Cleaning contractors, clinics and shops have to keep hard floors clean through the day, but they cannot staff it. They want a driverless indoor machine that sweeps, vacuums and mops in one pass, among people, and goes back to its dock by itself. We build specialist cleaning machines and sell them through dealers, who also service them, so wearing parts must come out with ordinary hand tools.

Cleaners do the daily emptying, filling and rinsing without tools. Whatever wipes the floor must stay hygienic through a shift without any hazard to people. Spilt water must not reach live parts.

The machine must use our present dock. This serves a 38.4 V battery system with 43.8 V at 5 A, through two level contacts centred on the tail, 208 mm (minus) and 238 mm (plus) above the floor.

| Need | Target or limit |
|---|---|
| Volume | 300 a year |
| Area cleaned on a straight lane | at least 600 m²/h |
| Work on one charge | 9 h at 120 W mean draw |
| Recharge | within 8 h |
| Water carried | 15 kg; one fill lasts a charge |
| Litter | dust, sand, crumbs; loose pieces to 10 mm |
| Size, for a half pallet | 800 × 600 mm, 700 mm high |
| Half turn | in a 900 mm aisle |
| Dry mass | at most 60 kg |
| Slopes and sills | 1:12 ramp, 10 mm sill |
| Frontal touch | reported below 50 N |
| Emergency stop | ISO 13850 |
| Factory cost | US$5,500; tooling US$80,000 in all |

**Design reasoning**

**What the brief means in numbers**

I plan on 54.5 kg dry, and size the drive for 70 kg with water aboard. A 1:12 ramp then pulls back with 70 × 9.81 × 0.083 = 57 N. At a walking-aisle speed of 0.5 m/s, 600 m²/h needs a lane of 333 mm. Nine hours at 120 W is 1,080 Wh.

**Turning and staying on the floor**

1. *Two driven wheels near mid-length, with castors.* The axle lies 390 mm from the tail. In a half turn on the spot the tail corners sweep 454 mm to one side and the nose 327 mm to the other, 781 mm in all. An axle 100 mm from the tail would need about 846 mm and take the mop's place.

2. *Hub motors on sprung arms.* Five castors set the ride height, so rigid wheels would hang free at the foot of a ramp. There the axle must drop (605 − 390)/12 × 350/565 = 11 mm; a 10 mm sill asks 6 mm. The arm allows 15 mm. Its spring gives 124 N at 135 mm from the pivot, and the axle is at 95 mm, so the tyre is pressed with 124 × 135/95 = 176 N, and with about 130 N at full drop.

**Washing 9 hours with 15 kg of water**

3. *A sponge roller, 386 mm long and 74 mm across.* At 0.5 m/s it covers 695 m²/h. Two scrubbing discs for that lane need 193 mm of length each, plus a wider squeegee and suction behind them. The roller and its tunnel take 157 mm.

4. *The water is used again.* Dosing at 0.15 L/min for 9 h takes 81 L. A stainless wringer therefore presses 10 mm into the sponge, a trough catches the water, and pumps send it through a recovery tank and a 20 micron filter back to the main tank. The pickup tube ends 2.5 mm above the trough's floor, and grit of that size would reach the pump; a stainless strainer with 1 mm holes on the tube's foot keeps it in the trough, where both are rinsed with the drawer out. A 16 W UVC lamp shines on the sponge. Reed switches at lid, side panel and mop module, in series, put it out.

5. *The mop is a drawer.* It slides out to the right on acetal rails once a turn catch is swung aside. Spur gears part as it leaves, and their pointed teeth find mesh again.

**Following the floor without lifts**

6. *Brush and mop float by their own weight.* The brush moves 7 mm up and down, the sponge 8 mm up and 6 mm down. Powered lifts would add two actuators and their control to the cost.

7. *Side brushes, then a roller brush.* The side brushes touch the floor to 205 mm from the centre line and inward to 78 mm, so they overlap the 230 mm roller. The 31 mm duct has 750 mm² of area; an estimated 8 L/s gives 10.7 m/s.

| Axis | Needs | Has |
|---|---|---|
| Drive wheel | 57 × 0.07/2 = 2.0 N m | 5.5 N m rated |
| Parking brakes | 57 N | 2 × 6/0.07 = 171 N |
| Sponge | 45 N (estimate) × 0.6 × 0.037 = 1.0 N m, plus wringing, still to be worked out | 1.45 N m at 110 rpm |
| Roller brush | bristle drag, to be measured | 0.2 N m, or 7.4 N at the tips |
| Side brush | bristle drag, to be measured | 0.25 N m at 150 rpm |

Backing up a ramp takes 28.5 × 92/95 = 28 N off each tyre. The 148 N left needs a grip of 0.19 for the slope alone. Brush and sponge run on sealed 608 bearings, the wringer on 625s.

**Water above, current below**

8. *The deck is a tray.* The mop drawer fills the space near the floor, so the tanks stand on an aluminium deck at 303 mm. A foam kerb, sealed ports and a spill pipe take leaks to the floor. The water's centre is 421 mm up between tail castors at ±196 mm, or ±182 mm when they turn inward, so even the water alone would tip sideways only at 23°, and backward, with those castors turned forward, at 9.6°; the ramp is 4.8°. At 3.04 mm, aluminium weighs 8.1 kg/m²; 2.66 mm steel weighs 20.9.

9. *A 25 Ah lithium iron phosphate battery.* It holds 960 Wh in 8.8 kg. Lead-acid at about 35 Wh/kg would weigh 27 kg and break the mass limit. The full 1,080 Wh needs 28 Ah, but a pack an eighth wider would run into the ends of the arms' pivot pins, 12.5 mm from its sides. The 25 Ah pack falls short, so it must grow in length or height to hold 1,080 Wh; room there has to be worked out.

**Touch and stop**

10. *The nose floats on four sprung rods.* They start to move at about 21 N and reach the end of their 6 mm at 36 N. Blades on the shell work optical switches.

11. *One contactor cuts both drive supplies.* The latching stop button drops it, and the wheel brakes close by spring. Releasing the button restarts nothing; start must be pressed.

**Covers for a small tooling budget**

12. *Vacuum-formed ABS, 3 mm.* An injection tool for one cover of this size could take most of the US$80,000. Forming asks for draft and round edges, and a router trims the openings. The mop panel comes off the right skirt's tool.

**Making**

- Frame, deck, brackets, waist: laser-cut and bent sheet in a few gauges. Sheet at least as thick as its screw is tapped; thinner sheet gets clinch nuts, or a jam nut behind a shoulder screw.
- Mop hood, apron, trough, drip bar: stainless, welded.
- Swing arms: milled 6061-T6. Posts, pins, stubs, wringer: turned.
- Mop and brush end plates: routed from 12.7 mm ABS. Their small covers: injection moulded.
- Tanks: rotationally moulded HDPE, 4 mm walls, 18 mm edge radii.
- Gaskets: die cut. Rubbing strip: pressed rubber.
- Bought: hub motors and driver, gearmotors, pumps, blower, battery, computer, lidar, cameras, display, castors, hinges, lamp, bearings.

**Cables and hoses**

- Fixed leads bend to three diameters and pass deck and bulkhead through grommets.
- Each hub motor's cable hangs in a bow that follows its arm.
- A loop in the battery leads lets the pack down until its plug is in reach.
- Pump hoses pass the deck inside a raised collar.

**Assembly**

1. Base plate: forks, brush deck, wheel arms, springs, side brush motors.
2. Tunnel with lamp, mop carrier and power parts; then battery, castors and side brushes.
3. Nose frame, lidar, posts, deck.
4. Bulkhead, boards, water tank, rear panel.
5. Bumper, waist, skirts, dust box, recovery tank.
6. Upper shell, then the lid, bonded to its hinged ribs in place so that its gaps come out even.
7. Roller brush, mop module, side panel.

**Service**

- Dust box and recovery tank lift out under the lid, each under a turn catch.
- Two thumb screws free the roller brush; two hood screws free the sponge.
- The battery comes down on its tray.
- The brush hood's rubber lips wear but are glued on; they must be screwed on instead.

**Check**

The model that follows still lacks the larger battery, lower draw, litter tray, nose cushion, screwed lips, splash covers, the stop button's yellow background and the software that slows the robot before obstacles. All eight hold up its release, the cushion and that software for people's safety.

- Volume, 300 a year: met by forming, bent sheet and machining, without large moulds.
- Area: met, 695 m²/h on a straight lane.
- Nine hours: missed. 960/120 = 8 h, and with the electronics, brushes, sponge, pumps, blower and lamp at their ratings the draw is about 180 W before the wheels turn, which leaves about 5 h at most. A pack for 180 W would charge for 9 × 180/38.4/5 = 8.4 h, so brushes, sponge, pumps, blower and lamp must all be cut back to a 120 W mean, wheels included; the loss in cleaning and hygiene is to be tested.
- Recharge: met, 25 Ah/5 A = 5 h, or 5.6 h for 1,080 Wh, plus the taper.
- Water: 15 kg met, as the tank holds about 15.3 L; one fill per charge to be tested.
- Daily care: met without tools, by catches, magnets, push-in caps and a plug-in drain.
- Litter: dust, sand and crumbs to be tested; 10 mm pieces missed. The front lip stands 5.5 mm up, the hood's only outlet is 22 mm, and the air lifts little above 1 mm of sand. The lip must rise above 10 mm and the roller throw coarse pieces into a tray that empties without tools; its room has to be found, and suction may suffer.
- Size: met, 688 × 504 × 600 mm over stop button and rubbing strip, which leaves 112 mm of length for the cushion.
- Aisle: met, 781 mm without the cushion. That can add as much as its depth, and 119 mm is left; to be worked out again once it is sized.
- Mass: to be confirmed by weighing; the parts add up to about 54.5 kg, and the larger battery adds 1.1 kg, litter tray and cushion some more. With water aboard that passes 70 kg; at the limit of 60 kg dry the ramp pulls back with 75 × 9.81 × 0.083 = 61 N, or 2.1 N m a wheel, which motors and brakes still hold.
- Ramp: torque and brakes met; wet grip to be tested.
- Sill: to be tested. The wheels follow it, but the mop's ends hang only 9.5 mm up and the roller brush's 7.5 mm, so both must ride over it. At a crawl a 40 mm tail castor needs a push of √(20² − 10²)/10 = 1.7 times its load; that load and the tyres' grip must be worked out, and larger castors fitted if grip falls short.
- Touch: met square on, 36 N at the end of the stroke; off centre the nose tips on its rods, which is to be tested. The bumper reports contact and does not cushion a hit at full speed, so the computer must slow the robot to 0.05 m/s before it meets anything that lidar or camera sees in its way, by software that this model doesn't include; that leaves 70 × 0.05²/2 = 0.09 J. Whoever steps in too late for that meets 70 × 0.5²/2 = 8.8 J, and the stroke absorbs 0.2 J: the rubbing strip must become a deep, soft cushion, to be sized by test, at some cost in length.
- Emergency stop: latching and restart follow ISO 13850, but the yellow background it asks for is missing; the circuit is to be assessed.
- Dock: contacts at 208 and 238 mm, met; finding it unaided isn't shown and needs trials.
- Hygiene: to be tested; the filter passes bacteria and the lamp reaches only the sponge's surface, so the dose must be worked out first.
- Spilt water: open, as the pumps and the stop button's terminals stand in the wet bay and need splash covers, then a test.
- Stray lamp light: to be tested.
- Cost: neither factory cost nor tooling is costed; both must be before release. Formed covers, bent sheet and unpowered floats serve it.

Other weak spots: about 46 mm beside a wall stays unswept and 59 mm unmopped. The dust lid's foam seal is only lightly squeezed.

design.py (build123d, millimetres) builds the pieces and their assembly, and ends with product, the parts list, where each made piece names the folder of its shop programs. Its other words: bodies: what moves as one, the first standing still; joins: how the copies of a body hold; joints: a tree, each at 0 in the pose drawn; stops: copies that meet at the end of a range; loops: pins that close a linkage; couples: gears, screws, belts and cables; rolls: how it runs on the floor; springs: their two ends; cables: drawn only; order: each copy with the way it comes from, and how far; show: about six seconds of the product at work; along: threaded on before the wire is fixed; carries: the load of its use; yearly: how many are made in a year; spec: the ratings, loads, sizes and flows of such a product; drives: what moves each axis; tools: tool points with their payload. Part 1 of 5:

FILE: design.py
"""Floor cleaning robot that sweeps, vacuums and mops. x forward from the tail, y to its left, z up from the floor."""

import math
from collections import namedtuple
from functools import cache

from build123d import *


UP, DOWN, FORE, AFT, LEFT, RIGHT = (0, 0, 1), (0, 0, -1), (1, 0, 0), (-1, 0, 0), (0, 1, 0), (0, -1, 0)
SIDES = (1, -1)
CUT, COMMON = Mode.SUBTRACT, Mode.INTERSECT

# ---------------------------------------------------------------- stock
STOUT, HEAVY, LIGHT, SKIN, ALU, INOX = 4.76, 2.66, 1.9, 1.21, 3.04, 1.52  # steel 3/16 inch, 12, 14 and 18 gauge, aluminium, stainless
BEND_R = {STOUT: 5, HEAVY: 3, LIGHT: 2, SKIN: 1.5, ALU: 4, INOX: 2}
FLANGE, FLANGE_HOLE = 26, 17
EDGE_BREAK = 0.3  # brushed onto the large sheets whose cut edges a hand meets
PLATE, LUG_T = 12.7, 3  # ABS plate; the lugs of bought units
CLEARANCE = {3: 3.4, 3.5: 4, 4: 4.5, 5: 5.5}
Clinch = namedtuple("Clinch", "shank body high")
CLINCH, CLINCH_SHANK = {3: Clinch(4.2, 6.3, 1.5), 4: Clinch(5.4, 7.9, 2), 5: Clinch(6.4, 8.7, 2)}, 0.9  # self-clinching nuts
SCREW_LENGTHS = (5, 6, 8, 10, 12, 16, 20, 60)
SHOULDER, PIVOT_SHOULDER, SHOULDER_THREAD = (5, 2.5), (6, 3.5), 7  # shoulder screws with an M4 thread

# ---------------------------------------------------------------- covers
LENGTH, WIDTH, HEIGHT = 684, 500, 600
WALL, DRAFT = 3, 1
Plan = namedtuple("Plan", "tail half nose bow corner tail_r toe", defaults=(0, 0))  # toe: the flanks' draft toward the nose
BUMPER_PLAN = Plan(540, 249.5, LENGTH, 470, 55, toe=1.2)
RECESS_PLAN = Plan(540, 249.65, 680, 466, 64, toe=1.2)
TAIL_R = 25
WAIST_PLAN = Plan(13, 241, 650, 542, 63, 10)
SHELL_PLAN = Plan(5, 249, 657, 550, 70, 20)
LID_PLAN = Plan(19, 234, 642, 520, 66, 16)
FACE_SLOPE = 47
Crown = namedtuple("Crown", "rim top brow edge_r brow_r")  # brow: the x at which the top turns into the slope
SHELL = Crown(346, 580, 503, 10, 40)
LID = Crown(420, HEIGHT, 514, 6, 18)
SHELL_EDGE = [(-20, 450), (332, 450, 80), (432, SHELL.rim, 60), (520, SHELL.rim)]  # x, z, radius
HATCH_X, HATCH_HALF, HATCH_R = (50, 452), 205, 20
BAY_DOWN, BAY_OPENING, BAY_LAP, BAY_COVER_T = 78, (96, 320), (8, 20), 2  # way to the boards, under the lid
SKIRT_LOW, SKIRT_R, SEAM = 57, 8, 1
SKIRT_TAIL_Z, SKIRT_NOSE_Z, SKIRT_END = 170, 249, 550
SKIRT_EDGE = [(366, SKIRT_TAIL_Z, 65), (462, SKIRT_NOSE_Z, 45)]
PANEL_X = (42, 282)
BUMPER_X, BUMPER_TOP, BUMPER_LIP, CREASE_Z = 559, 248.5, 19, (129, 140)
STRIP_X, STRIP_TOP, STRIP_T, STRIP_R = 586, 96, 4, 15
SLOT_Z, SLOT_X, COLUMN_X, COLUMN = (251, 300), 339, 540.5, (31.75, 76.2)
WAIST_TOP, BAND_TOP, WINDOW_HALF, WINDOW_T = 462, 375, 46, 2
LIGHT_X, LIGHT_W, LIGHT_H = (90, 416), 6, 6
SCREEN_DOWN, BEZEL, BEZEL_T = 103, (186, 106), 3
DISPLAY_ACTIVE, DISPLAY_CUTOUT = (154, 86), (172, 98)  # 7 inch 1024 x 600 panel
SPEAKER_DOWN, SPEAKER_Y, GRILLE_D, GRILLE_PITCH, GRILLE_HOLE = 108, 135, 46, 5, 2
EYE_Z, EYE_D = 445, 14
HINGE_Y, HINGE_W, HINGE_Z, HINGE_LEAF, HINGE_NOTCH_R = 120, 40, 588, 3, 3.5
RIB_L, RIB_LEG, RIB_T, RIB_X, RIB_EDGE, LID_OPEN = 394, 25.4, 3.18, 54, 13.5, 80  # 1 x 1/8 inch angle
STAY_PIVOT, STAY_PIN, STAY_W, STAY_HOLE = (62, 561), (300, 578), 12, 5.3  # x, z

# ---------------------------------------------------------------- chassis
BASE_Z = 68
BASE_TOP = BASE_Z + HEAVY
BASE_PLAN = Plan(222, 226, 655, 441, 40, 4)
INNER_HALF = WAIST_PLAN.half - SKIN
REAR_X = WAIST_PLAN.tail + SKIN
REAR_HALF = 220
MOP_X, TUNNEL_HALF_X, TUNNEL_HALF_Y, TUNNEL_Z = 145, 76, 236, 150
TUNNEL_X = (MOP_X - TUNNEL_HALF_X, MOP_X + TUNNEL_HALF_X)
ROOF_TOP = TUNNEL_Z + HEAVY
DECK_Z = SLOT_Z[1]
DECK_TOP = DECK_Z + ALU
FLOOR_Z = SLOT_Z[0] - ALU
FRAME_TOP = SHELL.top - WALL
BULKHEAD_X, BULKHEAD_HALF = 455, 230
POST_D, POST_X, POST_Y, TAP_DEPTH = 15.875, 302, 222, 14
SLOT_WALL_FLANGE, SLOT_WALL_HOLE = 22, (18, 14)
SLOT_WALL_L = (COLUMN_X - 0.5 - SLOT_X) * math.sqrt(2)
BRACKET_W, BRACKET_H, BRACKET_HOLE = 20, 80, 19
WINDOW_X = WAIST_PLAN.nose - WAIST_PLAN.bow + math.sqrt(WAIST_PLAN.bow**2 - WINDOW_HALF**2) - SKIN
Grommet = namedtuple("Grommet", "hole bore")
GROMMET, SMALL_GROMMET = Grommet(36, 30), Grommet(22, 18)
BATTERY, BATTERY_X, BATTERY_R, BATTERY_HOLES = (156, 224, 156), 492, 20, (120, 170)
BATTERY_SOCKET, BATTERY_SOCKET_XY = (18, 40, 10), (-60, -70)
TRAY_X, TRAY_HALF, TRAY_SCREWS = (394, 580), 132, [(402, 45), (455, 123), (525, 123)]
FLOAT_W, FLOAT_H, FLOAT_HOLES, FLOAT_PLAY, FLOAT_EYE = 26, 13, 14, 0.2, 6.2  # brackets on which the brush deck and the mop carrier swing

# ---------------------------------------------------------------- running gear
WHEEL_X, WHEEL_D, WHEEL_W, WHEEL_OUT, HUB_D, AXLE_D = 390, 140, 45, 206, 124, 16  # 5.5 inch hub motor
PIVOT_X, PIVOT_Z, PIVOT_D, BUSH_D = 485, 92, 8, 12
ARM_T, ARM_Y, ARM_TOP, ARM_UNDER, ARM_BOSS, ARM_TAIL, ARM_PLAY = 25.4, 143.7, 19.5, 5.5, 18, -135, 0.3
ARM_AXLE = (WHEEL_X - PIVOT_X, WHEEL_D / 2 - PIVOT_Z)
ARM_RANGE, ARM_POST_HOLE = (-9.3, 3), 14  # the wheel drops 15 at a sill or the foot of a ramp, and rises 5
SPRING_POST_D, SPRING_GUIDE_D, SPRING_HEAD_D, BUMP_T = 10, 17.5, 28, 3
Coil = namedtuple("Coil", "wire outer coils free fitted")
WHEEL_SPRING = Coil(2.3, 25, 14, 133, 60)  # 124 N at the tail of the arm; it presses the tyre with 175 N, and with 130 N at full drop
Castor = namedtuple("Castor", "d width trail")
CASTOR, TAIL_CASTOR = Castor(50, 20, 22), Castor(40, 18, 14)
CASTOR_PLATE, CASTOR_HOLES, CASTOR_PLATE_T = 44, 34, 2.5
CASTOR_XY = [(262, 207), (262, -207), (605, 0)]
TAIL_CASTOR_XY = [(40, 196), (40, -196)]

# ---------------------------------------------------------------- sweeping
SIDE_BRUSH_X, SIDE_BRUSH_Y, TUFTS, TUFT_D, TUFT_Z, TUFT_R, TUFT_ROOT = 583, 142, 6, 6, 25, 57, 10
TUFT_ARC = math.degrees(math.acos((TUFT_R - TUFT_Z) / (TUFT_R - TUFT_D / 2)))  # as the floor bends the tufts; free, they curl to R48 and reach 3 below it
HUB_PROFILE = [(19, 20), (20, 21), (20, 30), (37.5, 42), (37.5, 46), (12, 46), (12, 62), (11, 63)]  # r, z
HUB_SCREW_Z, HUB_BORE_DEPTH = 55, 19
GEARMOTOR_D, GEARMOTOR_PILOT, GEARMOTOR_PCD, GEARMOTOR_SHAFT = 36, 22, 28, 25  # 36 mm planetary, 8 mm D-shaft
SHAFT_D, SHAFT_FLAT = 8, 3.5
BRUSH_X, BRUSH_D, BRUSH_L = 293, 54, 230
BRUSH_Z = BRUSH_D / 2
BRUSH_HOOD_HALF, BRUSH_ROOF, BRUSH_WALL_Z, LIP_T, LIP_H, LIP_Z = 32, 58, 16, 2, 33, (0.5, 5.5)  # the rear lip sweeps, the front one lets litter in
BRUSH_PIVOT, BRUSH_RANGE, YOKE_HALF, YOKE_Z, YOKE_TAIL = (378, BASE_Z - FLOAT_H), (-4.6, 5), 88.2, (39, 54), (402, 66.1)  # the brush drops 7 and rises 7
BAR, BAR_Z, BAR_SCREW_Y, BAR_THREAD = 12.7, 46, 50, 10
BAR_X = BRUSH_HOOD_HALF + BAR / 2
CORE_D, CORE_WALL, CORE_BORE, CORE_SLOT = 25.4, 2.1, 22, (4.763, 10)
STUB_PLUG, STUB_PLAY, STUB_GAP, STUB_DRIVE, STUB_IDLE, STUB_FLAT = 20, 0.1, 3, 31, 8, 10
DRIVE_PIN, DRIVE_PIN_Z = (4, 25), -5
BRUSH_PLATE_Y = BRUSH_L / 2 + STUB_GAP
BRUSH_COVER = [(-29, 55), (-29, 19, 8), (-15, 7.5, 8), (15, 7.5, 8), (29, 19, 8), (29, 55)]  # x from the brush's axis, z
BRUSH_COVER_SCREWS, EAR_X, EAR_Z = [(-21.5, 46), (21.5, 46)], 45, (39, 53)
BELT_PITCH, BELT_W, BELT_T, PULLEY_TEETH, BELT_CENTRES, BELT_TAKE_UP = 3, 9, 1.3, (30, 12), 74.5, 1.5  # HTD 213-3M-9
BRUSH_MOTOR_D, BRUSH_MOTOR_L, BRUSH_MOTOR_HOLES, BRUSH_MOTOR_PILOT, BRUSH_MOTOR_Y = 38, 57, 25, 13, 125
PULLEY_Y = BRUSH_PLATE_Y + PLATE + 1
Bearing = namedtuple("Bearing", "bore outer width inner_ring outer_ring")
B608, B625, SEAT_PRESS = Bearing(8, 22, 7, 12.5, 17.5), Bearing(5, 16, 5, 8.5, 12.5), 0.08
JOURNAL_PRESS = 0.01  # m5 under the bearing
COVER_DEPTH, COVER_WALL, COVER_DRAFT, COVER_WELL, PILOT_D, PILOT_DEPTH = 22.3, 2.5, 1.5, 8, 2.8, 8.3

# ---------------------------------------------------------------- mop module
SPONGE_D, SPONGE_L = 74, 386
SPONGE_Z = SPONGE_D / 2
MOP_PLATE_Y = SPONGE_L / 2 + STUB_GAP
MOP_OUT = MOP_PLATE_Y + PLATE
HOOD_Z, HOOD_HALF, HOOD_SCREW_X, HOOD_TAPER, HOOD_WINDOW = 82, 67.5, (96, 186), (6, 30), (143, 171, 182)
HOOD_GRIP, APRON_X, APRON_Z, INSERT = (146, 206, 25), 100, 36, (5, 8)
MOP_END = [(88, HOOD_Z), (88, 64, 3.5), (80, 64, 2), (80, 31, 6), (95, 31, 4), (95, 10, 14), (210, 10, 6), (210, 64, 2), (202, 64, 3.5), (202, HOOD_Z)]  # x, z
MOP_COVER = [(-65, 64), (-65, 31, 6), (-50, 31, 4), (-50, 9.5, 14), (50, 9.5, 14), (50, 31, 4), (65, 31, 6), (65, 64)]
MOP_COVER_SCREWS, MOP_COVER_BEVEL = [(-52, 44), (52, 44)], (24, 25)  # z of the crease, degrees
WRINGER_D, WRINGER_BITE, WRINGER_ANGLE, WRINGER_SLIP = 15.875, 10, 50, 0.03  # it squeezes the sponge's wall by 41 %
MODULE, TEETH, GEAR_W, GEAR_HUB, BACKLASH, IDLER_ANGLE = 1.5, 30, 10, (20, 7), 0.3, 135
GEAR_Y, IDLER_BORE, IDLER_FLANGE, IDLER_PLAY = MOP_OUT + 2.3, 8.1, (20, 2), 0.3
POINT_ANGLE, POINT_DEPTH, POINT_R = 60, 4.4, 20.8  # V-grooves that point the ends of the teeth
TROUGH, TROUGH_TOP = [(176.5, 46), (188, 20), (207.5, 20), (207.5, 48)], 52  # x, z of its outside; the lip wipes 4 deep
TROUGH_SINK, TROUGH_PLAY = 2, 0.2
TROUGH_HALF = MOP_PLATE_Y + TROUGH_SINK - TROUGH_PLAY - INOX
PICKUP_X, PICKUP_Y, PICKUP_Z, PICKUP_D, PICKUP_WALL, PICKUP_R = 196, (150, 210), (24, 106), 6.35, 0.9, 19
STRAINER_D, STRAINER_WALL, STRAINER_HOLE = 11.6, 0.8, 1
MOP_PIVOT, MOP_RANGE = (299, BASE_TOP + FLOAT_H), (-2.3, 3)  # the sponge drops 6 and rises 8
HANGER_Y, CATCH_HANGER_Y, HANGER_TOP, HANGER_DOOR, TONGUE_Z, TONGUE_PLAY = 202.5, -206, 132, (198, 133), (96, 108), 0.5
HANGER_OUT, CATCH_HANGER_OUT = HANGER_Y + ALU, CATCH_HANGER_Y - ALU
RAIL_HALF, RAIL_T, RAIL_Z, RAIL_GROOVE, RAIL_SCREW_Z, RAIL_THREAD = 73, 10, (74, 117), (5, 1.9), (101, 111), 15
RAIL_L, RAIL_MOUTH = HANGER_Y - CATCH_HANGER_Y, (30, 5, 10)  # the groove flares over this length, so far down and so far up
DRIP_X, DRIP_Z, DRIP_D, DRIP_WALL, DRIP_HOLES, DRIP_PITCH, DRIP_HOLE = 150, 103, 9.525, 1.2, 9, 44, 0.8
DRIP_SOCKET, DRIP_BARB, DRIP_TAB, DRIP_WELD = 17, 20, 15, 3.5  # a 3/8 inch push-in fitting takes 17 of tube
DRIP_ENDS = (CATCH_HANGER_OUT - INOX - DRIP_WELD - DRIP_SOCKET, HANGER_OUT + DRIP_SOCKET)
LAMP_X, LAMP_Z, LAMP_D, LAMP_L = 168, 128, 16, 288  # T5 tube with G5 caps
CATCH_L, CATCH_W, CATCH_TAB, CATCH_X, CATCH_Z = 40, 16, 18, 124, 115


def polar(centre, radius, degrees):
    return (centre[0] + radius * math.cos(math.radians(degrees)), centre[1] + radius * math.sin(math.radians(degrees)))


def swung(pivot, x, z, degrees):
    """Height at x of an edge that is level at z, once it has swung about the pivot."""
    turn = math.radians(degrees)
    return pivot[1] + (z - pivot[1]) / math.cos(turn) + (pivot[0] - x) * math.tan(turn)


WRINGER_XZ = polar((MOP_X, SPONGE_Z), (SPONGE_D + WRINGER_D) / 2 - WRINGER_BITE, WRINGER_ANGLE)
IDLER_XZ = polar((MOP_X, SPONGE_Z), MODULE * TEETH, IDLER_ANGLE)
PINION_XZ = polar(IDLER_XZ, MODULE * TEETH, 90)

# ---------------------------------------------------------------- bumper guides
BUMPER_TRAVEL, ROD_Y, ROD_Z, ROD_D, ROD_BAR, FLAG_Y = 6, 88, (160, 222), 8, 11.112, 60
NOSE_X, NOSE_Y, NOSE_BRIDGE, NOSE_HOLES = 606, (46, 116), (105, 135), (74, 104)
NOSE_FACE = NOSE_X + ALU
SNAP_HOLE, SNAP_BORE, SNAP_FLANGE, SNAP_REACH = 12.7, 8.6, 1.6, 6  # short and wide, so that a rod can lean 4 degrees in it
BLOCK_X, BLOCK_T, ROD_THREAD = 646, 25.4, 14
BUMPER_SPRING = Coil(1, 15, 6, 44, BLOCK_X - NOSE_FACE - SNAP_FLANGE)  # 5 N each at rest, 9 N pushed in
CLIP_GROOVE, CLIP_T = 6, 0.7  # DIN 6799 size 6

# ---------------------------------------------------------------- water and air
Tank = namedtuple("Tank", "x y length width height neck_x")
WATER_TANK, RECOVERY_TANK = Tank(125, 0, 190, 380, 236, 26), Tank(334, -130, 204, 140, 212, 0)
TANK_WALL, TANK_R, NECK_D, NECK_H, MOUTH_D, PORT_D, FITTING_D = 4, 18, 94, 20, 70, 14, 22
WATER_PORTS, RETURN_PORT, RECOVERY_PORTS = [(-29, 145), (0, 100)], (60, 160), [(-55, 0), (25, 0)]  # dosing and drain in the floor; the return enters above the water
SEAL_HOLE, SEAL_BITE, KERB, KERB_X = 28, 0.5, 6, 28.5
COLLAR_XY, COLLAR_D, COLLAR_WALL, COLLAR_H = (336, 174), 57.15, 3, 20
SPILL_XY, SPILL_D, SPILL_WALL, DRAIN_Z = (233, -30), 12.7, 1.5, 186
STRAP_X, STRAP_W = 75, 30
BOSS_X, BOSS_H, HANDLE_W, HANDLE_HALF, HANDLE_H, HANDLE_FEET = 72, 5, 25, 58, 66, (-82, 114)  # the longer foot reaches under the catch
GUIDE_D, GUIDE_H, GUIDE_CONE, GUIDE_PLAY = 12.7, 65, (1.5, 20), 0.8
DUST_X, DUST_Y, DUST_FLOOR, DUST_H, DUST_R, DUST_DRAFT, DUST_RIM, DUST_LID_T = 334, 40, (182, 150), 140, 22, 3, 10, 4
GASKET_T, GASKET_BITE, GASKET_HOLE, PLUG_T, PLUG_W, PLUG_BITE, DUST_POST_D = 4.5, 1.4, 12, 10, 9, 2.7, 12.7
DUST_Z = DECK_TOP + GASKET_T
DUST_LID_Z = DUST_Z + DUST_H
INLET_XY, OUTLET_XY = (286, 0), (380, 65)
DUCT_D, DUCT_WALL, BOOT_BORE, BOOT_L = 34.925, 2, 22, 21
RISER_D, RISER_WALL, RISER_SINK, RISER_L, SPIGOT_D, SPIGOT_WALL, SPIGOT_L = 28.575, 1.5, 10, 115, 38.1, 2, 32
FILTER_XY, FILTER_PORT = (275, 172), (36, -12, 112)
PUMP_Y, PUMP_Z, PUMP_PORT = 174, (358, 402, 446), (14, 56)  # dosing, drain and return pump, reached through the hatch

# ---------------------------------------------------------------- electrics
LIDAR_X, LIDAR_D, LIDAR_PLATE, LIDAR_FLANGE = 600, 48, (574, 646, 55), 4
BOARD, BOARD_T, BOARD_YZ, STANDOFF_L = (180, 126), 2, (-100, 430), 12
BOARD_HOLES, BOARD_CORNER = [(x, y) for x in (-84, 0, 84) for y in (-57, 57)], 3
BOARD_OUTPUTS = {"Left side brush": 6, "Right side brush": 6, "Roller brush": 30, "Sponge": 30, "Dosing pump": 5, "Drain pump": 5, "Return pump": 5, "Blower": 30, "Light strips": 6, "Lamp": 16}  # watts
BOARD_SENSORS = ["Left bumper", "Right bumper", *[f"{side} {place} drop" for place in ("nose", "flank", "tail") for side in ("Left", "Right")], "Level", "Full", "Dock"]
OUTPUT_ROW, SENSOR_ROW, PLUG_PITCH = -34, 49, 14
BOARD_PLUGS = {"24 V in": (-82, -14), "Contactor pole": (-82, -33), "Stop button": (-82.75, 6), "Contactor coil": (-80.25, 14), "Start button": (-82.75, 22), "Computer supply": (-82.75, 30),
               "CAN": (80.5, 14), "Computer": (80.5, 25), "Lid switch": (81, 0), "Panel switch": (81, -10), "Module switch": (81, -20)}
SWITCH_Y, SWITCH_Z, SWITCH_HOLE, FUSE_Y, FUSE_PITCH, FUSE_HOLE = (-156, -115), 232, 22.3, -82, 26, 12.3  # 22 mm panel switches
SWITCH_DEPTH, STOP_Z, STOP_HEAD, STOP_DEPTH, STOP_HOLE = 44, 553, (40, 18), 36, 31  # the stop button stands 12 proud at the top of the tail
POCKET_Y, POCKET_DEPTH, POCKET_HALF, POCKET_H = -122, 28, 60, 64
CONTACT, CONTACT_Z, CONTACT_BLOCK, CONTACT_SCREW = (70, 16, 4.76), (208, 238), (72, 80, 8), 20


# ---------------------------------------------------------------- places
def at(point, z_dir=UP, x_dir=None):
    return Plane(point, x_dir=x_dir or (LEFT if abs(z_dir[0]) == 1 else FORE), z_dir=z_dir).location


def seats(way, points):
    """Screws at these points, with their heads toward `way`."""
    return [at(p, way) for p in points]


def on(places, local):
    return [place * one for place in places for one in local]


def grid(dx, dy, z=0):
    return [(x, y, z) for x in sorted({-dx / 2, dx / 2}) for y in sorted({-dy / 2, dy / 2})]


def across(x, y, z):
    """One place on each side, with z pointing outward."""
    return [at((x, s * y, z), (0, s, 0)) for s in SIDES]


def plug_x(k, row):
    """Place of a plug along the control board."""
    return (k - (len(row) - 1) / 2) * PLUG_PITCH


def along_y(xz, y, turn=0):
    return at((xz[0], y, xz[1]), LEFT, (math.cos(math.radians(turn)), 0, math.sin(math.radians(turn))))


FACE = Plane(Pos(LID.brow, 0, LID.top) * Rot(0, FACE_SLOPE, 0))  # x runs down the face
SCREEN_AT = FACE.location * Pos(SCREEN_DOWN, 0) * Rot(0, 0, 90)
BAY_AT = Pos(SHELL.brow, 0, SHELL.top) * Rot(0, FACE_SLOPE, 0) * Pos(BAY_DOWN, 0)
NUT_STRIP_AT = [BAY_AT * Pos(0, s * (BAY_OPENING[1] + BAY_LAP[1]) / 2, -WALL - ALU) for s in SIDES]
NUT_STRIP_HOLES = grid(BAY_OPENING[0] - 16, 0)
SPEAKER_AT = [FACE.location * Pos(SPEAKER_DOWN, s * SPEAKER_Y, -WALL) for s in SIDES]
GRILLE = [(i * GRILLE_PITCH, j * GRILLE_PITCH) for i in range(-5, 6) for j in range(-5, 6) if math.hypot(i, j) * GRILLE_PITCH <= GRILLE_D / 2]
EYE_X = LID_PLAN.nose - (EYE_Z - LID.rim) * math.tan(math.radians(DRAFT))
HINGE_X = REAR_X - HINGE_LEAF / 2
HINGE_AT = [Pos(HINGE_X, s * HINGE_Y, HINGE_Z) for s in SIDES]
RIB_Z = LID.top - WALL - RIB_T
RIB_AT = [Pos(RIB_X, s * HINGE_Y + RIB_EDGE, RIB_Z + RIB_T) * Rot(180, 0, 0) for s in SIDES]
STAY_Y = [s * HINGE_Y + RIB_EDGE for s in SIDES]
STAY_PIN_AT = [along_y(xz, y) for y in STAY_Y for xz in (STAY_PIVOT, STAY_PIN)]
STAY_SCREWS = [(REAR_X, y, STAY_PIVOT[1] - 3) for y in (18, 38)]
STAY_TURN = math.degrees(math.atan2(STAY_PIN[1] - STAY_PIVOT[1], STAY_PIN[0] - STAY_PIVOT[0]))
OPEN_PIN = HINGE_AT[1] * Rot(0, -LID_OPEN, 0) * HINGE_AT[1].inverse() * STAY_PIN_AT[1]
STAY_SLOT = [(p.position - STAY_PIN_AT[0].position).length for p in (STAY_PIN_AT[1], OPEN_PIN)]
RIB_PIN = (STAY_PIN[0] - RIB_X, 0, RIB_Z + RIB_T - STAY_PIN[1])
RIB_HOLES, HINGE_HOLES = (10, 30), [(-HINGE_LEAF / 2, 0, z) for z in (-28, -41)]
ARM_AT = [Pos(PIVOT_X, s * ARM_Y, PIVOT_Z) for s in SIDES]
WHEEL_AT = across(WHEEL_X, ARM_Y + ARM_T / 2, WHEEL_D / 2)
FORK_HALF = ARM_T / 2 + ARM_PLAY + HEAVY
PIN_AT = across(PIVOT_X, ARM_Y + FORK_HALF, PIVOT_Z)
SPRING_POST_AT = [Pos(PIVOT_X + ARM_TAIL, s * ARM_Y, BASE_TOP) for s in SIDES]
SPRING_SEAT = PIVOT_Z + ARM_TOP - BASE_TOP
CASTOR_AT, TAIL_CASTOR_AT = [Pos(x, y) for x, y in CASTOR_XY], [Pos(x, y) for x, y in TAIL_CASTOR_XY]
SIDE_BRUSH_AT = [Pos(SIDE_BRUSH_X, s * SIDE_BRUSH_Y) for s in SIDES]
SIDE_MOTOR_AT = on(SIDE_BRUSH_AT, [at((0, 0, BASE_TOP), DOWN)])
GEARMOTOR_HOLES = [(*polar((0, 0), GEARMOTOR_PCD / 2, a), 0) for a in (45, 135, 225, 315)]
BRUSH_PLATE_AT = [Pos(BRUSH_X, s * BRUSH_PLATE_Y) * Rot(0, 0, 90 - 90 * s) for s in SIDES]
BRUSH_COVER_AT = on(BRUSH_PLATE_AT, [Pos(0, PLATE)])
BAR_AT = [Pos(BRUSH_X + s * BAR_X, 0, BAR_Z) for s in SIDES]
BAR_END_SEATS = [on([plate], seats(LEFT, [(s * BAR_X, PLATE, BAR_Z) for s in SIDES])) for plate in BRUSH_PLATE_AT]
YOKE_X = BRUSH_X + BAR_X + BAR / 2
LIP_AT = [Pos(BRUSH_X + s * (BRUSH_HOOD_HALF + LIP_T / 2), 0, z) for s, z in zip((-1, 1), LIP_Z)]
FLOAT_AT = [Pos(MOP_PIVOT[0], y - s * FLOAT_PLAY, BASE_TOP) * Rot(0, 0, 90 - 90 * s) for s, y in zip(SIDES, (HANGER_Y, CATCH_HANGER_Y))]
FLOAT_AT += [Pos(BRUSH_PIVOT[0], s * (YOKE_HALF - FLOAT_PLAY), BASE_Z) * Rot(0, 180, 90 - 90 * s) for s in SIDES]
FLOAT_PIN_AT = on(FLOAT_AT, [at((0, 0, FLOAT_H), LEFT)])
FLOAT_FEET = [(x, -FLANGE_HOLE, HEAVY) for x, _, _ in grid(FLOAT_HOLES, 0)]
BRUSH_MOTOR_XZ = (BRUSH_X, BRUSH_Z + BELT_CENTRES)
BRUSH_MOTOR_AT = along_y(BRUSH_MOTOR_XZ, BRUSH_MOTOR_Y)
PULLEY_AT = [along_y(xz, PULLEY_Y) for xz in ((BRUSH_X, BRUSH_Z), BRUSH_MOTOR_XZ)]
MOP_COVER_AT = [Pos(MOP_X, s * MOP_OUT) * Rot(0, 0, 90 - 90 * s) for s in SIDES]
TOOTH_ANGLE = 360 / TEETH
IDLER_TURN = (2 * IDLER_ANGLE + 180 - TOOTH_ANGLE / 2) % TOOTH_ANGLE
PINION_TURN = (360 - IDLER_TURN - TOOTH_ANGLE / 2) % TOOTH_ANGLE
GEAR_AT = [along_y((MOP_X, SPONGE_Z), GEAR_Y), along_y(PINION_XZ, GEAR_Y, PINION_TURN)]
MOP_MOTOR_AT = along_y(PINION_XZ, HANGER_Y)
BEARING_AT = across(BRUSH_X, BRUSH_PLATE_Y, BRUSH_Z) + across(MOP_X, MOP_PLATE_Y, SPONGE_Z)
STUB_AT = on(BEARING_AT, [Pos(0, 0, -STUB_GAP)])
WRINGER_BEARING_AT = across(WRINGER_XZ[0], MOP_PLATE_Y, WRINGER_XZ[1])
IDLER_PIN_AT = along_y(IDLER_XZ, MOP_OUT)
INSERT_AT = [Pos(x, s * (MOP_PLATE_Y + PLATE / 2), HOOD_Z) for s in SIDES for x in HOOD_SCREW_X]
RAIL_AT = [Pos(MOP_X - s * RAIL_HALF, (HANGER_Y + CATCH_HANGER_Y) / 2) * Rot(0, 0, 90 - 90 * s) for s in SIDES]
DRIP_TAB_AT = at((DRIP_X, CATCH_HANGER_OUT, DRIP_Z), RIGHT)
LAMP_HOLDER_AT = [Pos(LAMP_X, s * LAMP_L / 2, LAMP_Z) * Rot(0, 0, 90 - 90 * s) for s in SIDES]
LAMP_HOLDER_HOLES = [(x, 16, TUNNEL_Z - SKIN - LUG_T - LAMP_Z) for x in (-6, 6)]
HANDLE_AT = Pos(RECOVERY_TANK.x, RECOVERY_TANK.y, DECK_TOP + RECOVERY_TANK.height + BOSS_H)
CATCH_AT = [at((CATCH_X, CATCH_HANGER_OUT, CATCH_Z), RIGHT), at((BULKHEAD_X, DUST_Y + 65, DUST_LID_Z + DUST_LID_T + CATCH_L + 1), AFT, RIGHT),
            at((BULKHEAD_X, RECOVERY_TANK.y, HANDLE_AT.position.Z + ALU + CATCH_L + 1), AFT, RIGHT)]
JAM_NUT_AT = [p * at((0, 0, -t), DOWN) for p, t in zip(CATCH_AT + STAY_PIN_AT + FLOAT_PIN_AT, [ALU] * 3 + [STOUT, RIB_T] * 2 + [HEAVY] * 4)]
BLOCK_AT = [Pos(0, 0, z) * Rot(90 - 90 * s, 0, 0) for s in SIDES for z in ROD_Z]
ROD_AT = on(BLOCK_AT, [at((NOSE_FACE, ROD_Y, 0), FORE, UP)])
BUMP_SWITCH_AT = on(BLOCK_AT, [at((NOSE_FACE, FLAG_Y, 0), FORE, UP)])
BATTERY_AT = Pos(BATTERY_X, 0, BASE_Z)
SLOT_WALL_AT = [Pos(0, 0, sum(SLOT_Z) / 2) * Rot(90 - 90 * s, 0, 0) * Pos(SLOT_X, INNER_HALF - 0.3) * Rot(0, 0, -45) for s in SIDES]
SLOT_WALL_HOLES = [(x, -SLOT_WALL_HOLE[1]) for x in (SLOT_WALL_HOLE[0], SLOT_WALL_L - SLOT_WALL_HOLE[0])]
COLUMN_MID = COLUMN_X + COLUMN[0] / 2
POST_AT = [Pos(POST_X, s * POST_Y, BASE_TOP) for s in SIDES]
SKIRT_IN = WIDTH / 2 - WALL
BRACKET_AT = [Pos(x, s * SKIRT_IN, BASE_Z) * Rot(0, 0, 90 - 90 * s) for s, x in ((1, 335), (1, 515), (1, 53), (-1, 335), (-1, 515))]
BRACKET_AT += [Pos(WALL, s * 145, BASE_Z) * Rot(0, 0, 90) for s in SIDES]
PANEL_MAGNET_AT = [at((x, -WAIST_PLAN.half, z), RIGHT) for x in (58, 262) for z in (105, 145)]
PANEL_SWITCH_X = 185
REED_MAGNET_AT = [RIB_AT[0] * at((RIB_L - 8, 0, RIB_LEG - 8), RIGHT), Pos(172, 190, HOOD_Z + INOX), at((PANEL_SWITCH_X, -WAIST_PLAN.half, TUNNEL_Z - 11), RIGHT)]
WATER_AT, RECOVERY_AT = (Pos(t.x, t.y, DECK_TOP) for t in (WATER_TANK, RECOVERY_TANK))
RETURN_AT, BOSS_AT = WATER_AT * Pos(*RETURN_PORT, WATER_TANK.height), on([HANDLE_AT], [Pos(s * BOSS_X, 0, -BOSS_H) for s in SIDES])
GUIDE_OUT = (TANK_R + GUIDE_PLAY + GUIDE_D / 2) * math.sqrt(2) - 2 * TANK_R
TANK_GUIDE_AT = on([RECOVERY_AT], [Pos(p) for p in grid(RECOVERY_TANK.length + GUIDE_OUT, RECOVERY_TANK.width + GUIDE_OUT)])
DRAIN_AT = at((REAR_X, WATER_TANK.y + WATER_PORTS[1][1], DRAIN_Z), AFT)
CAP_AT = [Pos(t.x + t.neck_x, t.y, DECK_TOP + t.height + NECK_H) for t in (WATER_TANK, RECOVERY_TANK)]
WATER_PORT_AT, RECOVERY_PORT_AT = on([WATER_AT], [Pos(*p) for p in WATER_PORTS]), on([RECOVERY_AT], [Pos(*p) for p in RECOVERY_PORTS])
SOCKET_AT = on(RECOVERY_PORT_AT, [at((0, 0, -ALU), DOWN)])
DUST_AT = Pos(DUST_X, DUST_Y, DUST_Z)
DUST_PORTS = [((x - DUST_X, y - DUST_Y), d) for (x, y), d in ((INLET_XY, RISER_D), (OUTLET_XY, SPIGOT_D))]
BOARD_AT = at((BULKHEAD_X + STANDOFF_L, *BOARD_YZ), FORE)
STANDOFF_AT = on([BOARD_AT], [Pos(*p, -STANDOFF_L) for p in BOARD_HOLES])
POCKET_X = REAR_X + ALU + POCKET_DEPTH
FUSE_AT = [at((POCKET_X, FUSE_Y, SWITCH_Z + s * FUSE_PITCH / 2), AFT) for s in SIDES]
SWITCH_AT = [at((POCKET_X, y, SWITCH_Z), AFT) for y in SWITCH_Y]
STOP_AT = at((REAR_X, 0, STOP_Z), AFT)
CONTACT_AT = [at((REAR_X - CONTACT_BLOCK[2], 0, z), AFT) for z in CONTACT_Z]
CONTACT_MID = sum(CONTACT_Z) / 2
GROMMET_AT = [Pos(503, s * 20, DECK_Z) for s in SIDES] + [at((BULKHEAD_X, 200, 520), FORE)]
SMALL_GROMMET_AT = [Pos(136, 62, TUNNEL_Z), Pos(COLUMN_MID, 0, FLOOR_Z), Pos(COLUMN_MID, 0, DECK_Z), at((BULKHEAD_X, -212, 400), FORE)]

# Bought units that stand on screwed lugs: body size, lug holes, thread, the sheet that carries them, places
Unit = namedtuple("Unit", "size lugs thread host places")
UNITS = {
    "Wheel driver": Unit((86, 130, 32), grid(0, 142), 4, "Base plate", [Pos(352, 0, BASE_TOP)]),
    "Drop sensor": Unit((20, 20, 16), grid(0, 32), 3, "Base plate", [at((x, s * y, BASE_Z), DOWN, way) for x, y, way in ((640, 58, FORE), (548, 212, LEFT)) for s in SIDES]),
    "Tail drop sensor": Unit((20, 20, 16), grid(0, 32), 3, "Tunnel", [at((42, s * 146, BASE_Z), DOWN) for s in SIDES]),
    "Converter": Unit((74, 74, 32), grid(0, 86), 4, "Tunnel", [Pos(110, -90, ROOF_TOP)]),
    "Contactor": Unit((40, 44, 48), grid(0, 56), 4, "Tunnel", [Pos(196, -80, ROOF_TOP)]),
    "Terminal block": Unit((60, 24, 20), grid(72, 0), 4, "Tunnel", [Pos(172, 12, ROOF_TOP)]),
    "Lamp ballast": Unit((34, 80, 26), grid(0, 92), 4, "Tunnel", [Pos(97, 20, ROOF_TOP)]),
    "Pump": Unit((40, 70, 44), grid(0, 82), 3, "Bulkhead", [at((BULKHEAD_X, PUMP_Y, z), AFT, UP) for z in PUMP_Z]),
    "Blower": Unit((96, 96, 54), grid(76, 76)[1:], 3, "Deck", [at((*OUTLET_XY, DECK_Z), DOWN)]),
    "Water filter": Unit((60, 60, 130), grid(0, 72), 4, "Deck", [Pos(*FILTER_XY, DECK_TOP)]),
    "Tank socket": Unit((28, 28, 32), grid(0, 42), 3, "Deck", SOCKET_AT),
    "Computer": Unit((140, 105, 42), grid(152, 70), 3, "Bulkhead", [at((BULKHEAD_X + ALU, 105, 420), FORE)]),
    "Level sensor": Unit((26, 26, 11), grid(38, 0), 3, "Rear panel", [at((REAR_X + ALU, 170, 335), FORE)]),
    "Full sensor": Unit((26, 26, 15), grid(38, 0), 3, "Bulkhead", [at((BULKHEAD_X, RECOVERY_TANK.y, 486), AFT)]),
    "Lid switch": Unit((14, 14, 7), grid(22, 0), 3, "Bulkhead", [at((BULKHEAD_X, 140, 561), AFT)]),
    "Module switch": Unit((14, 14, 7), grid(0, 22), 3, "Drive hanger", [at((172, HANGER_Y, 107), RIGHT)]),
    "Panel switch": Unit((14, 14, 7), grid(22, 0), 3, "Tunnel", [at((PANEL_SWITCH_X, 9 - TUNNEL_HALF_Y, TUNNEL_Z), DOWN)]),
    "Dock receiver": Unit((36, 24, 18), grid(48, 0), 3, "Rear panel", [at((REAR_X + ALU, 100, CONTACT_MID), FORE)]),
    "Bumper switch": Unit((14, 14, 20), grid(22, 0), 3, "Nose frame", BUMP_SWITCH_AT),
}
CAMERA, CAMERA_AT, CAMERA_LUGS = (26, 80, 28), Pos(WINDOW_X - 18, 0, DECK_TOP + LIGHT), [(-19, y, 0) for y in (-28, 28)]
LIDAR_AT, LIDAR_LUGS = Pos(LIDAR_X, 0, FLOOR_Z), grid(36, 74)

# Screws: size, seats, the pieces that they pass, the sheet that holds them, and how far its clinch nuts lie under the seats.
# Pieces with several copies carry their own holes. Machine screws and set screws come with a locking patch on the thread.
Fixing = namedtuple("Fixing", "size seats through into grip", defaults=("", 0))
SHEET = {"Base plate": HEAVY, "Tunnel": HEAVY, "Pivot fork": HEAVY, "Stay bracket": STOUT, "Lid rib": RIB_T, "Charging contact": CONTACT[2]}
SHEET |= dict.fromkeys(("Deck", "Bulkhead", "Rear panel", "Slot floor", "Lidar plate", "Nose frame", "Drive hanger", "Nut strip"), ALU)
SHEET |= dict.fromkeys(("Brush hood", "Slot wall", "Switch pocket", "Camera bracket"), LIGHT)


def into_sheet(d, clamped, places, through, into):
    """A sheet as thick as the screw is tapped; a thinner one gets clinch nuts."""
    grip = clamped + SHEET[into] if SHEET[into] < d else 0
    reach = grip + CLINCH[d].high if grip else clamped + d
    return Fixing(f"M{d}x{next(length for length in SCREW_LENGTHS if length > reach - 0.2)}", places, through, into, grip)


SLOT_WALL_XY = [tuple((p * Pos(x, y)).position)[:2] for p in SLOT_WALL_AT for x, y in SLOT_WALL_HOLES]
SKIRT_SEATS = on(BRACKET_AT, seats(DOWN, [(0, -BRACKET_HOLE, -LIGHT)]))
CASTOR_SEATS = seats(DOWN, grid(CASTOR_HOLES, CASTOR_HOLES, BASE_Z - CASTOR_PLATE_T))
FIX = {name: into_sheet(u.thread, LUG_T, on(u.places, [Pos(x, y, LUG_T) for x, y, _ in u.lugs]), (), u.host) for name, u in UNITS.items()}
FIX |= {
    "castors": into_sheet(4, CASTOR_PLATE_T, on(CASTOR_AT, CASTOR_SEATS), (), "Base plate"),
    "tail castors": into_sheet(4, CASTOR_PLATE_T, on(TAIL_CASTOR_AT, CASTOR_SEATS), (), "Tunnel"),
    "pivot forks": into_sheet(5, HEAVY, on(ARM_AT, seats(DOWN, grid(20, 0, BASE_Z - PIVOT_Z))), ("Base plate",), "Pivot fork"),
    "spring posts": Fixing("M5x12", on(SPRING_POST_AT, seats(DOWN, [(0, 0, -HEAVY)])), ("Base plate",)),
    "side motors": Fixing("M3x8", on(SIDE_MOTOR_AT, [Pos(x, y, HEAVY) for x, y, _ in GEARMOTOR_HOLES]), ("Base plate",)),
    "battery": Fixing("M5x10", on([BATTERY_AT], seats(DOWN, grid(*BATTERY_HOLES, -HEAVY))), ("Battery tray",)),
    "battery tray": into_sheet(5, HEAVY, seats(DOWN, [(x, s * y, BASE_Z - HEAVY) for x, y in TRAY_SCREWS for s in SIDES]), ("Battery tray",), "Base plate"),
    "tunnel": into_sheet(5, HEAVY, seats(UP, [(TUNNEL_X[1] + 19, y, BASE_TOP + HEAVY) for y in (-162, 162)]), ("Tunnel",), "Base plate"),
    "float brackets": into_sheet(4, HEAVY, on(FLOAT_AT, seats(UP, FLOAT_FEET)), (), "Base plate"),
    "front bar": into_sheet(4, ALU + BAR, seats(FORE, [(YOKE_X + ALU, s * BAR_SCREW_Y, BAR_Z) for s in SIDES]), ("Brush yoke",), "Brush hood"),
    "rear bar": into_sheet(4, BAR, on(BAR_AT[1:], seats(AFT, [(-BAR / 2, s * BAR_SCREW_Y, 0) for s in SIDES])), (), "Brush hood"),
    "brush plate": Fixing("M4x20", BAR_END_SEATS[0], ()),
    "brush covers": Fixing("3.5x9.5", on(BRUSH_COVER_AT, seats(LEFT, [(x, COVER_WALL, z) for x, z in BRUSH_COVER_SCREWS])), ()),
    "motor bracket": into_sheet(4, HEAVY, seats(UP, [(BRUSH_X + x, BRUSH_MOTOR_Y - 15, BRUSH_ROOF + HEAVY) for x in (-11, 11)]), ("Motor bracket",), "Brush hood"),
    "brush motor": Fixing("M3x6", on([BRUSH_MOTOR_AT], [Pos(p) for p in grid(BRUSH_MOTOR_HOLES, 0, HEAVY)]), ()),
    **{name.lower(): Fixing("M4x16", seats(out, [(MOP_X + s * (RAIL_HALF - RAIL_T / 2), y, z) for s in SIDES for z in RAIL_SCREW_Z]), (name,))
       for name, y, out in (("Drive hanger", HANGER_OUT, LEFT), ("Catch hanger", CATCH_HANGER_OUT, RIGHT))},
    "drip tab": Fixing("M3x6", [DRIP_TAB_AT * Pos(0, DRIP_TAB, INOX)], (), "Catch hanger"),
    "mop motor": Fixing("M3x8", on([MOP_MOTOR_AT], [Pos(x, y, ALU) for x, y, _ in GEARMOTOR_HOLES]), ("Drive hanger",)),
    "lamp": into_sheet(3, LUG_T + SKIN, on(LAMP_HOLDER_AT, seats(DOWN, LAMP_HOLDER_HOLES)), ("Reflector",), "Tunnel"),
    "mop hood": Fixing("M4x8", on(INSERT_AT, [Pos(0, 0, INOX)]), ("Mop hood",)),
    "mop covers": Fixing("3.5x9.5", on(MOP_COVER_AT, seats(LEFT, [(x, COVER_WALL, z) for x, z in MOP_COVER_SCREWS])), ()),
    "nose frame": into_sheet(4, ALU, seats(UP, [(NOSE_X + FLANGE_HOLE, s * y, BASE_TOP + ALU) for s in SIDES for y in NOSE_HOLES]), ("Nose frame",), "Base plate"),
    "slot floor": into_sheet(3, ALU, seats(DOWN, [(NOSE_X + FLANGE_HOLE, s * y, FLOOR_Z - ALU) for s in SIDES for y in NOSE_HOLES]), ("Nose frame",), "Slot floor"),
    "slot walls": into_sheet(4, ALU, seats(DOWN, [(*p, FLOOR_Z) for p in SLOT_WALL_XY]), ("Slot floor",), "Slot wall"),
    "deck": into_sheet(4, ALU, seats(UP, [(*p, DECK_TOP) for p in SLOT_WALL_XY]), ("Deck",), "Slot wall"),
    "column": into_sheet(4, DECK_TOP - SLOT_Z[0], seats(UP, [(COLUMN_MID, s * (COLUMN[1] / 2 - 4.6), DECK_TOP) for s in SIDES]), ("Deck",), "Slot floor"),
    "lidar": into_sheet(3, LIDAR_FLANGE + ALU, on([LIDAR_AT], seats(DOWN, [(x, y, -LIDAR_FLANGE) for x, y, _ in LIDAR_LUGS])), ("Slot floor",), "Lidar plate"),
    "post feet": Fixing("M5x12", on(POST_AT, seats(DOWN, [(0, 0, -HEAVY)])), ("Base plate",)),
    "post heads": Fixing("M5x12", on(POST_AT, seats(UP, [(0, 0, DECK_TOP - BASE_TOP)])), ("Deck",)),
    "rear foot": into_sheet(5, HEAVY, seats(DOWN, [(REAR_X + FLANGE_HOLE, y, BASE_Z) for y in (-100, 0, 100)]), ("Tunnel",), "Rear panel"),
    "rear deck": into_sheet(5, ALU, seats(AFT, [(REAR_X, y, DECK_TOP - FLANGE_HOLE) for y in (-160, 0, 160)]), ("Rear panel",), "Deck"),
    "bulkhead": into_sheet(3, ALU, seats(UP, [(BULKHEAD_X + FLANGE_HOLE, s * y, DECK_TOP + ALU) for s in SIDES for y in (60, 130, 200)]), ("Bulkhead",), "Deck"),
    "board": Fixing("M3x6", on([BOARD_AT], [Pos(*p, BOARD_T) for p in BOARD_HOLES]), ()),
    "camera": into_sheet(3, LUG_T + LIGHT, on([CAMERA_AT], [Pos(x, y, LUG_T) for x, y, _ in CAMERA_LUGS]), ("Camera bracket",), "Deck"),
    "strap": into_sheet(4, SKIN, seats(UP, [(STRAP_X, s * (WATER_TANK.width / 2 + 15), DECK_TOP + SKIN) for s in SIDES]), ("Tank strap",), "Deck"),
    "dust post": Fixing("M5x12", on([DUST_AT], seats(DOWN, [(0, 0, 0)])), ()),
    "tank guides": Fixing("M5x12", on(TANK_GUIDE_AT, seats(DOWN, [(0, 0, -ALU)])), ("Deck",)),
    "handle": Fixing("M5x10", on(BOSS_AT, [Pos(0, 0, BOSS_H + ALU)]), ()),
    "pocket": into_sheet(4, ALU, seats(AFT, [(REAR_X, POCKET_Y + s * (POCKET_HALF + 15), SWITCH_Z) for s in SIDES]), ("Rear panel",), "Switch pocket"),
    "contact block": into_sheet(3, CONTACT_BLOCK[2], seats(AFT, [(REAR_X - CONTACT_BLOCK[2], y, CONTACT_MID + z) for y, z, _ in grid(56, 66)]), ("Contact block",), "Rear panel"),
    "contacts": into_sheet(4, CONTACT_BLOCK[2], seats(FORE, [(REAR_X, s * CONTACT_SCREW, z) for z in CONTACT_Z for s in SIDES]), ("Contact block",), "Charging contact"),
    "waist foot": into_sheet(4, SKIN, [p for x in (245, 430, 485) for p in across(x, WAIST_PLAN.half, BASE_Z + FLANGE_HOLE)], ("Waist",), "Base plate"),
    "waist tail": into_sheet(4, SKIN, seats(AFT, [(WAIST_PLAN.tail, s * (REAR_HALF - 9), z) for s in SIDES for z in (110, 275, 435)]), ("Waist",), "Rear panel"),
    "waist nose": into_sheet(4, SKIN, seats(FORE, [(WINDOW_X + SKIN, s * 24, BAND_TOP - 13) for s in SIDES]), ("Waist",), "Camera bracket"),

    "skirts": into_sheet(4, LIGHT, [p for p in SKIRT_SEATS if p.position.X > MOP_X], (), "Base plate"),
    "tail skirts": into_sheet(4, LIGHT, [p for p in SKIRT_SEATS if p.position.X < MOP_X], (), "Tunnel"),
    "shell tail": into_sheet(4, WALL, seats(UP, [(38, y, SHELL.top) for y in (-190, 0, 190)]), ("Upper shell",), "Rear panel"),
    "shell nose": into_sheet(4, WALL, seats(UP, [(BULKHEAD_X + FLANGE_HOLE, y, SHELL.top) for y in (-190, 0, 190)]), ("Upper shell",), "Bulkhead"),
    "bay cover": into_sheet(3, BAY_COVER_T + WALL, on(NUT_STRIP_AT, [Pos(x, y, ALU + WALL + BAY_COVER_T) for x, y, _ in NUT_STRIP_HOLES]), ("Upper shell",), "Nut strip"),
    "ribs": into_sheet(3, HINGE_LEAF, on(RIB_AT, seats(UP, [(x, RIB_EDGE, RIB_T + HINGE_LEAF) for x in RIB_HOLES])), (), "Lid rib"),
    "stay brackets": into_sheet(4, ALU, on([Pos(0, y) for y in STAY_Y], seats(AFT, STAY_SCREWS)), ("Rear panel",), "Stay bracket"),
    "hinges": into_sheet(4, HINGE_LEAF, on(HINGE_AT, seats(AFT, HINGE_HOLES)), (), "Rear panel"),
}
# Set screws: size and the place of the top face.
GRUB = {
    "axles": ("M6x10", seats(DOWN, [(WHEEL_X, s * ARM_Y, WHEEL_D / 2 - AXLE_D / 2 + 1 - 10) for s in SIDES])),
    "hubs": ("M4x8", on(SIDE_BRUSH_AT, seats(FORE, [(SHAFT_FLAT + 8, 0, HUB_SCREW_Z)]))),
    "gears": ("M4x6", on(GEAR_AT, seats(FORE, [(SHAFT_FLAT + 6, 0, GEAR_W + GEAR_HUB[1] / 2)]))),
    "pulleys": ("M3x4", [p * at((flat + 4, 0, BELT_W + 5), FORE) for p, flat in zip(PULLEY_AT, (SHAFT_FLAT, 2))]),
}


def thread_of(size):
    """Diameter and length of a screw such as M4x12."""
    return tuple(float(v) for v in size.lstrip("M").split("x"))


def screw_seats(size):
    return [seat for f in FIX.values() if f.size == size for seat in f.seats]


def clinch_nuts(d):
    """Place of each nut of one thread, with the copy that it is pressed into."""
    copies = {"Pivot fork": len(ARM_AT), "Slot wall": len(SLOT_WALL_AT)}
    return [(seat * at((0, 0, -f.grip), DOWN), f"{f.into}-{k * copies.get(f.into, 1) // len(f.seats) + 1}")
            for f in FIX.values() if f.grip and thread_of(f.size)[0] == d for k, seat in enumerate(f.seats)]


def grub_seats(size):
    return [seat for own, group in GRUB.values() if own == size for seat in group]


# ---------------------------------------------------------------- features
def outline(*points):
    """A polygon; a third number rounds that corner."""
    with BuildSketch(mode=Mode.PRIVATE) as sketch:
        with BuildLine():
            Polyline([p[:2] for p in points], close=True)
        make_face()
        for p in points:
            if len(p) > 2 and p[2]:
                fillet(sketch.vertices().sort_by_distance((p[0], p[1], 0))[0], p[2])
    return sketch.sketch


def rounded(x0, x1, y0, y1, r=0):
    return outline((x0, y0, r), (x1, y0, r), (x1, y1, r), (x0, y1, r))


def offset_path(points, by):
    """The path moved to its left, with mitred corners."""
    ways = [(Vector(*b[:2]) - Vector(*a[:2])).normalized() for a, b in zip(points, points[1:])]
    normals = [Vector(-w.Y, w.X) for w in ways]
    moved = []
    for k, p in enumerate(points):
        a, b = normals[max(k - 1, 0)], normals[min(k, len(normals) - 1)]
        q = Vector(*p[:2]) + (a + b) * (by / (1 + a.dot(b)))
        turns = math.copysign(1, a.cross(b).Z)
        moved.append((q.X, q.Y, *(r - turns * by for r in p[2:])))
    return moved


def bent(t, *points):
    """Section of bent sheet. The metal lies left of the path; a third number is the path's own radius at that corner."""
    path = [points[0]]
    for a, p, b in zip(points, points[1:], points[2:]):
        turns_left = (p[0] - a[0]) * (b[1] - p[1]) > (p[1] - a[1]) * (b[0] - p[0])
        path.append(p if len(p) > 2 else (*p, BEND_R[t] + t * turns_left))
    path.append(points[-1])
    return outline(*path, *offset_path(path, t)[::-1])


def pad(sketch, axis, start, end, mode=Mode.ADD):
    """Extrudes along x (sketch in y, z), y (sketch in x, z) or z (sketch in x, y)."""
    plane, way = {"x": (Plane.YZ.offset(start), FORE), "y": (Plane.XZ.offset(-start), LEFT), "z": (Plane.XY.offset(start), UP)}[axis]
    extrude(plane * sketch, end - start, dir=way, mode=mode)


def box(x0, x1, y0, y1, z0, z1, mode=Mode.ADD):
    with Locations((min(x0, x1), min(y0, y1), min(z0, z1))):
        Box(abs(x1 - x0), abs(y1 - y0), abs(z1 - z0), align=Align.MIN, mode=mode)


def rods(d, points, way, length, mode=Mode.ADD):
    add([Solid.make_cylinder(d / 2, length, Plane(p, z_dir=way)) for p in points], mode=mode)


def holes(d, points, way, depth):
    rods(d, points, way, depth, CUT)


def drilled(d, points, way, depth, tap=0):
    """Blind holes that end in the drill's point; a tapped one is drawn at its major diameter as far as the thread goes."""
    core, tip = d / 2, depth + 0.3 * d
    mouth = [(tap / 2, 0), (tap / 2, depth - 0.75 * tap), (core, depth - 0.75 * tap)] if tap else [(core, 0)]
    shape = Solid.revolve((Plane.XZ * outline((0, 0), *mouth, (core, depth), (0, tip))).face(), 360, Axis.Z)
    add([at(p, way) * shape for p in points], mode=CUT)


def turned(*profile, mode=Mode.ADD):
    """Revolves (r, z) points about z."""
    revolve(Plane.XZ * outline(*profile), Axis.Z, mode=mode)


def screw_holes(name):
    """Clearance holes, tapped holes and holes for clinch nuts, for the screws that pass or enter this piece."""
    cutters = []
    for f in FIX.values():
        d, length = thread_of(f.size)
        size = CLEARANCE[d] if name in f.through else 0 if name != f.into else CLINCH[d].shank if f.grip else d
        cutters += [seat * Solid.make_cylinder(size / 2, length + 1.5, Plane((0, 0, 0.5), z_dir=DOWN)) for seat in f.seats if size]
    add(cutters, mode=CUT)


def break_edges(part, t, size):
    """Chamfers both rims of a sheet's outline and windows; size 0 leaves it as the laser cuts it."""
    across = [e for e in part.edges() if abs(e.length - t) < 0.005]
    cuts = [f for f in part.faces() if any(e in across for e in f.edges())]
    if size:
        chamfer(list(dict.fromkeys(e for f in cuts for e in f.edges() if e not in across and not e.is_closed)), size)


def xyz(place):
    return tuple(place.position)


def corner_angle(p):
    """Degrees from the nose at which a plan's bow runs into its corner."""
    return math.degrees(math.asin((p.half - p.corner) / (p.bow - p.corner)))
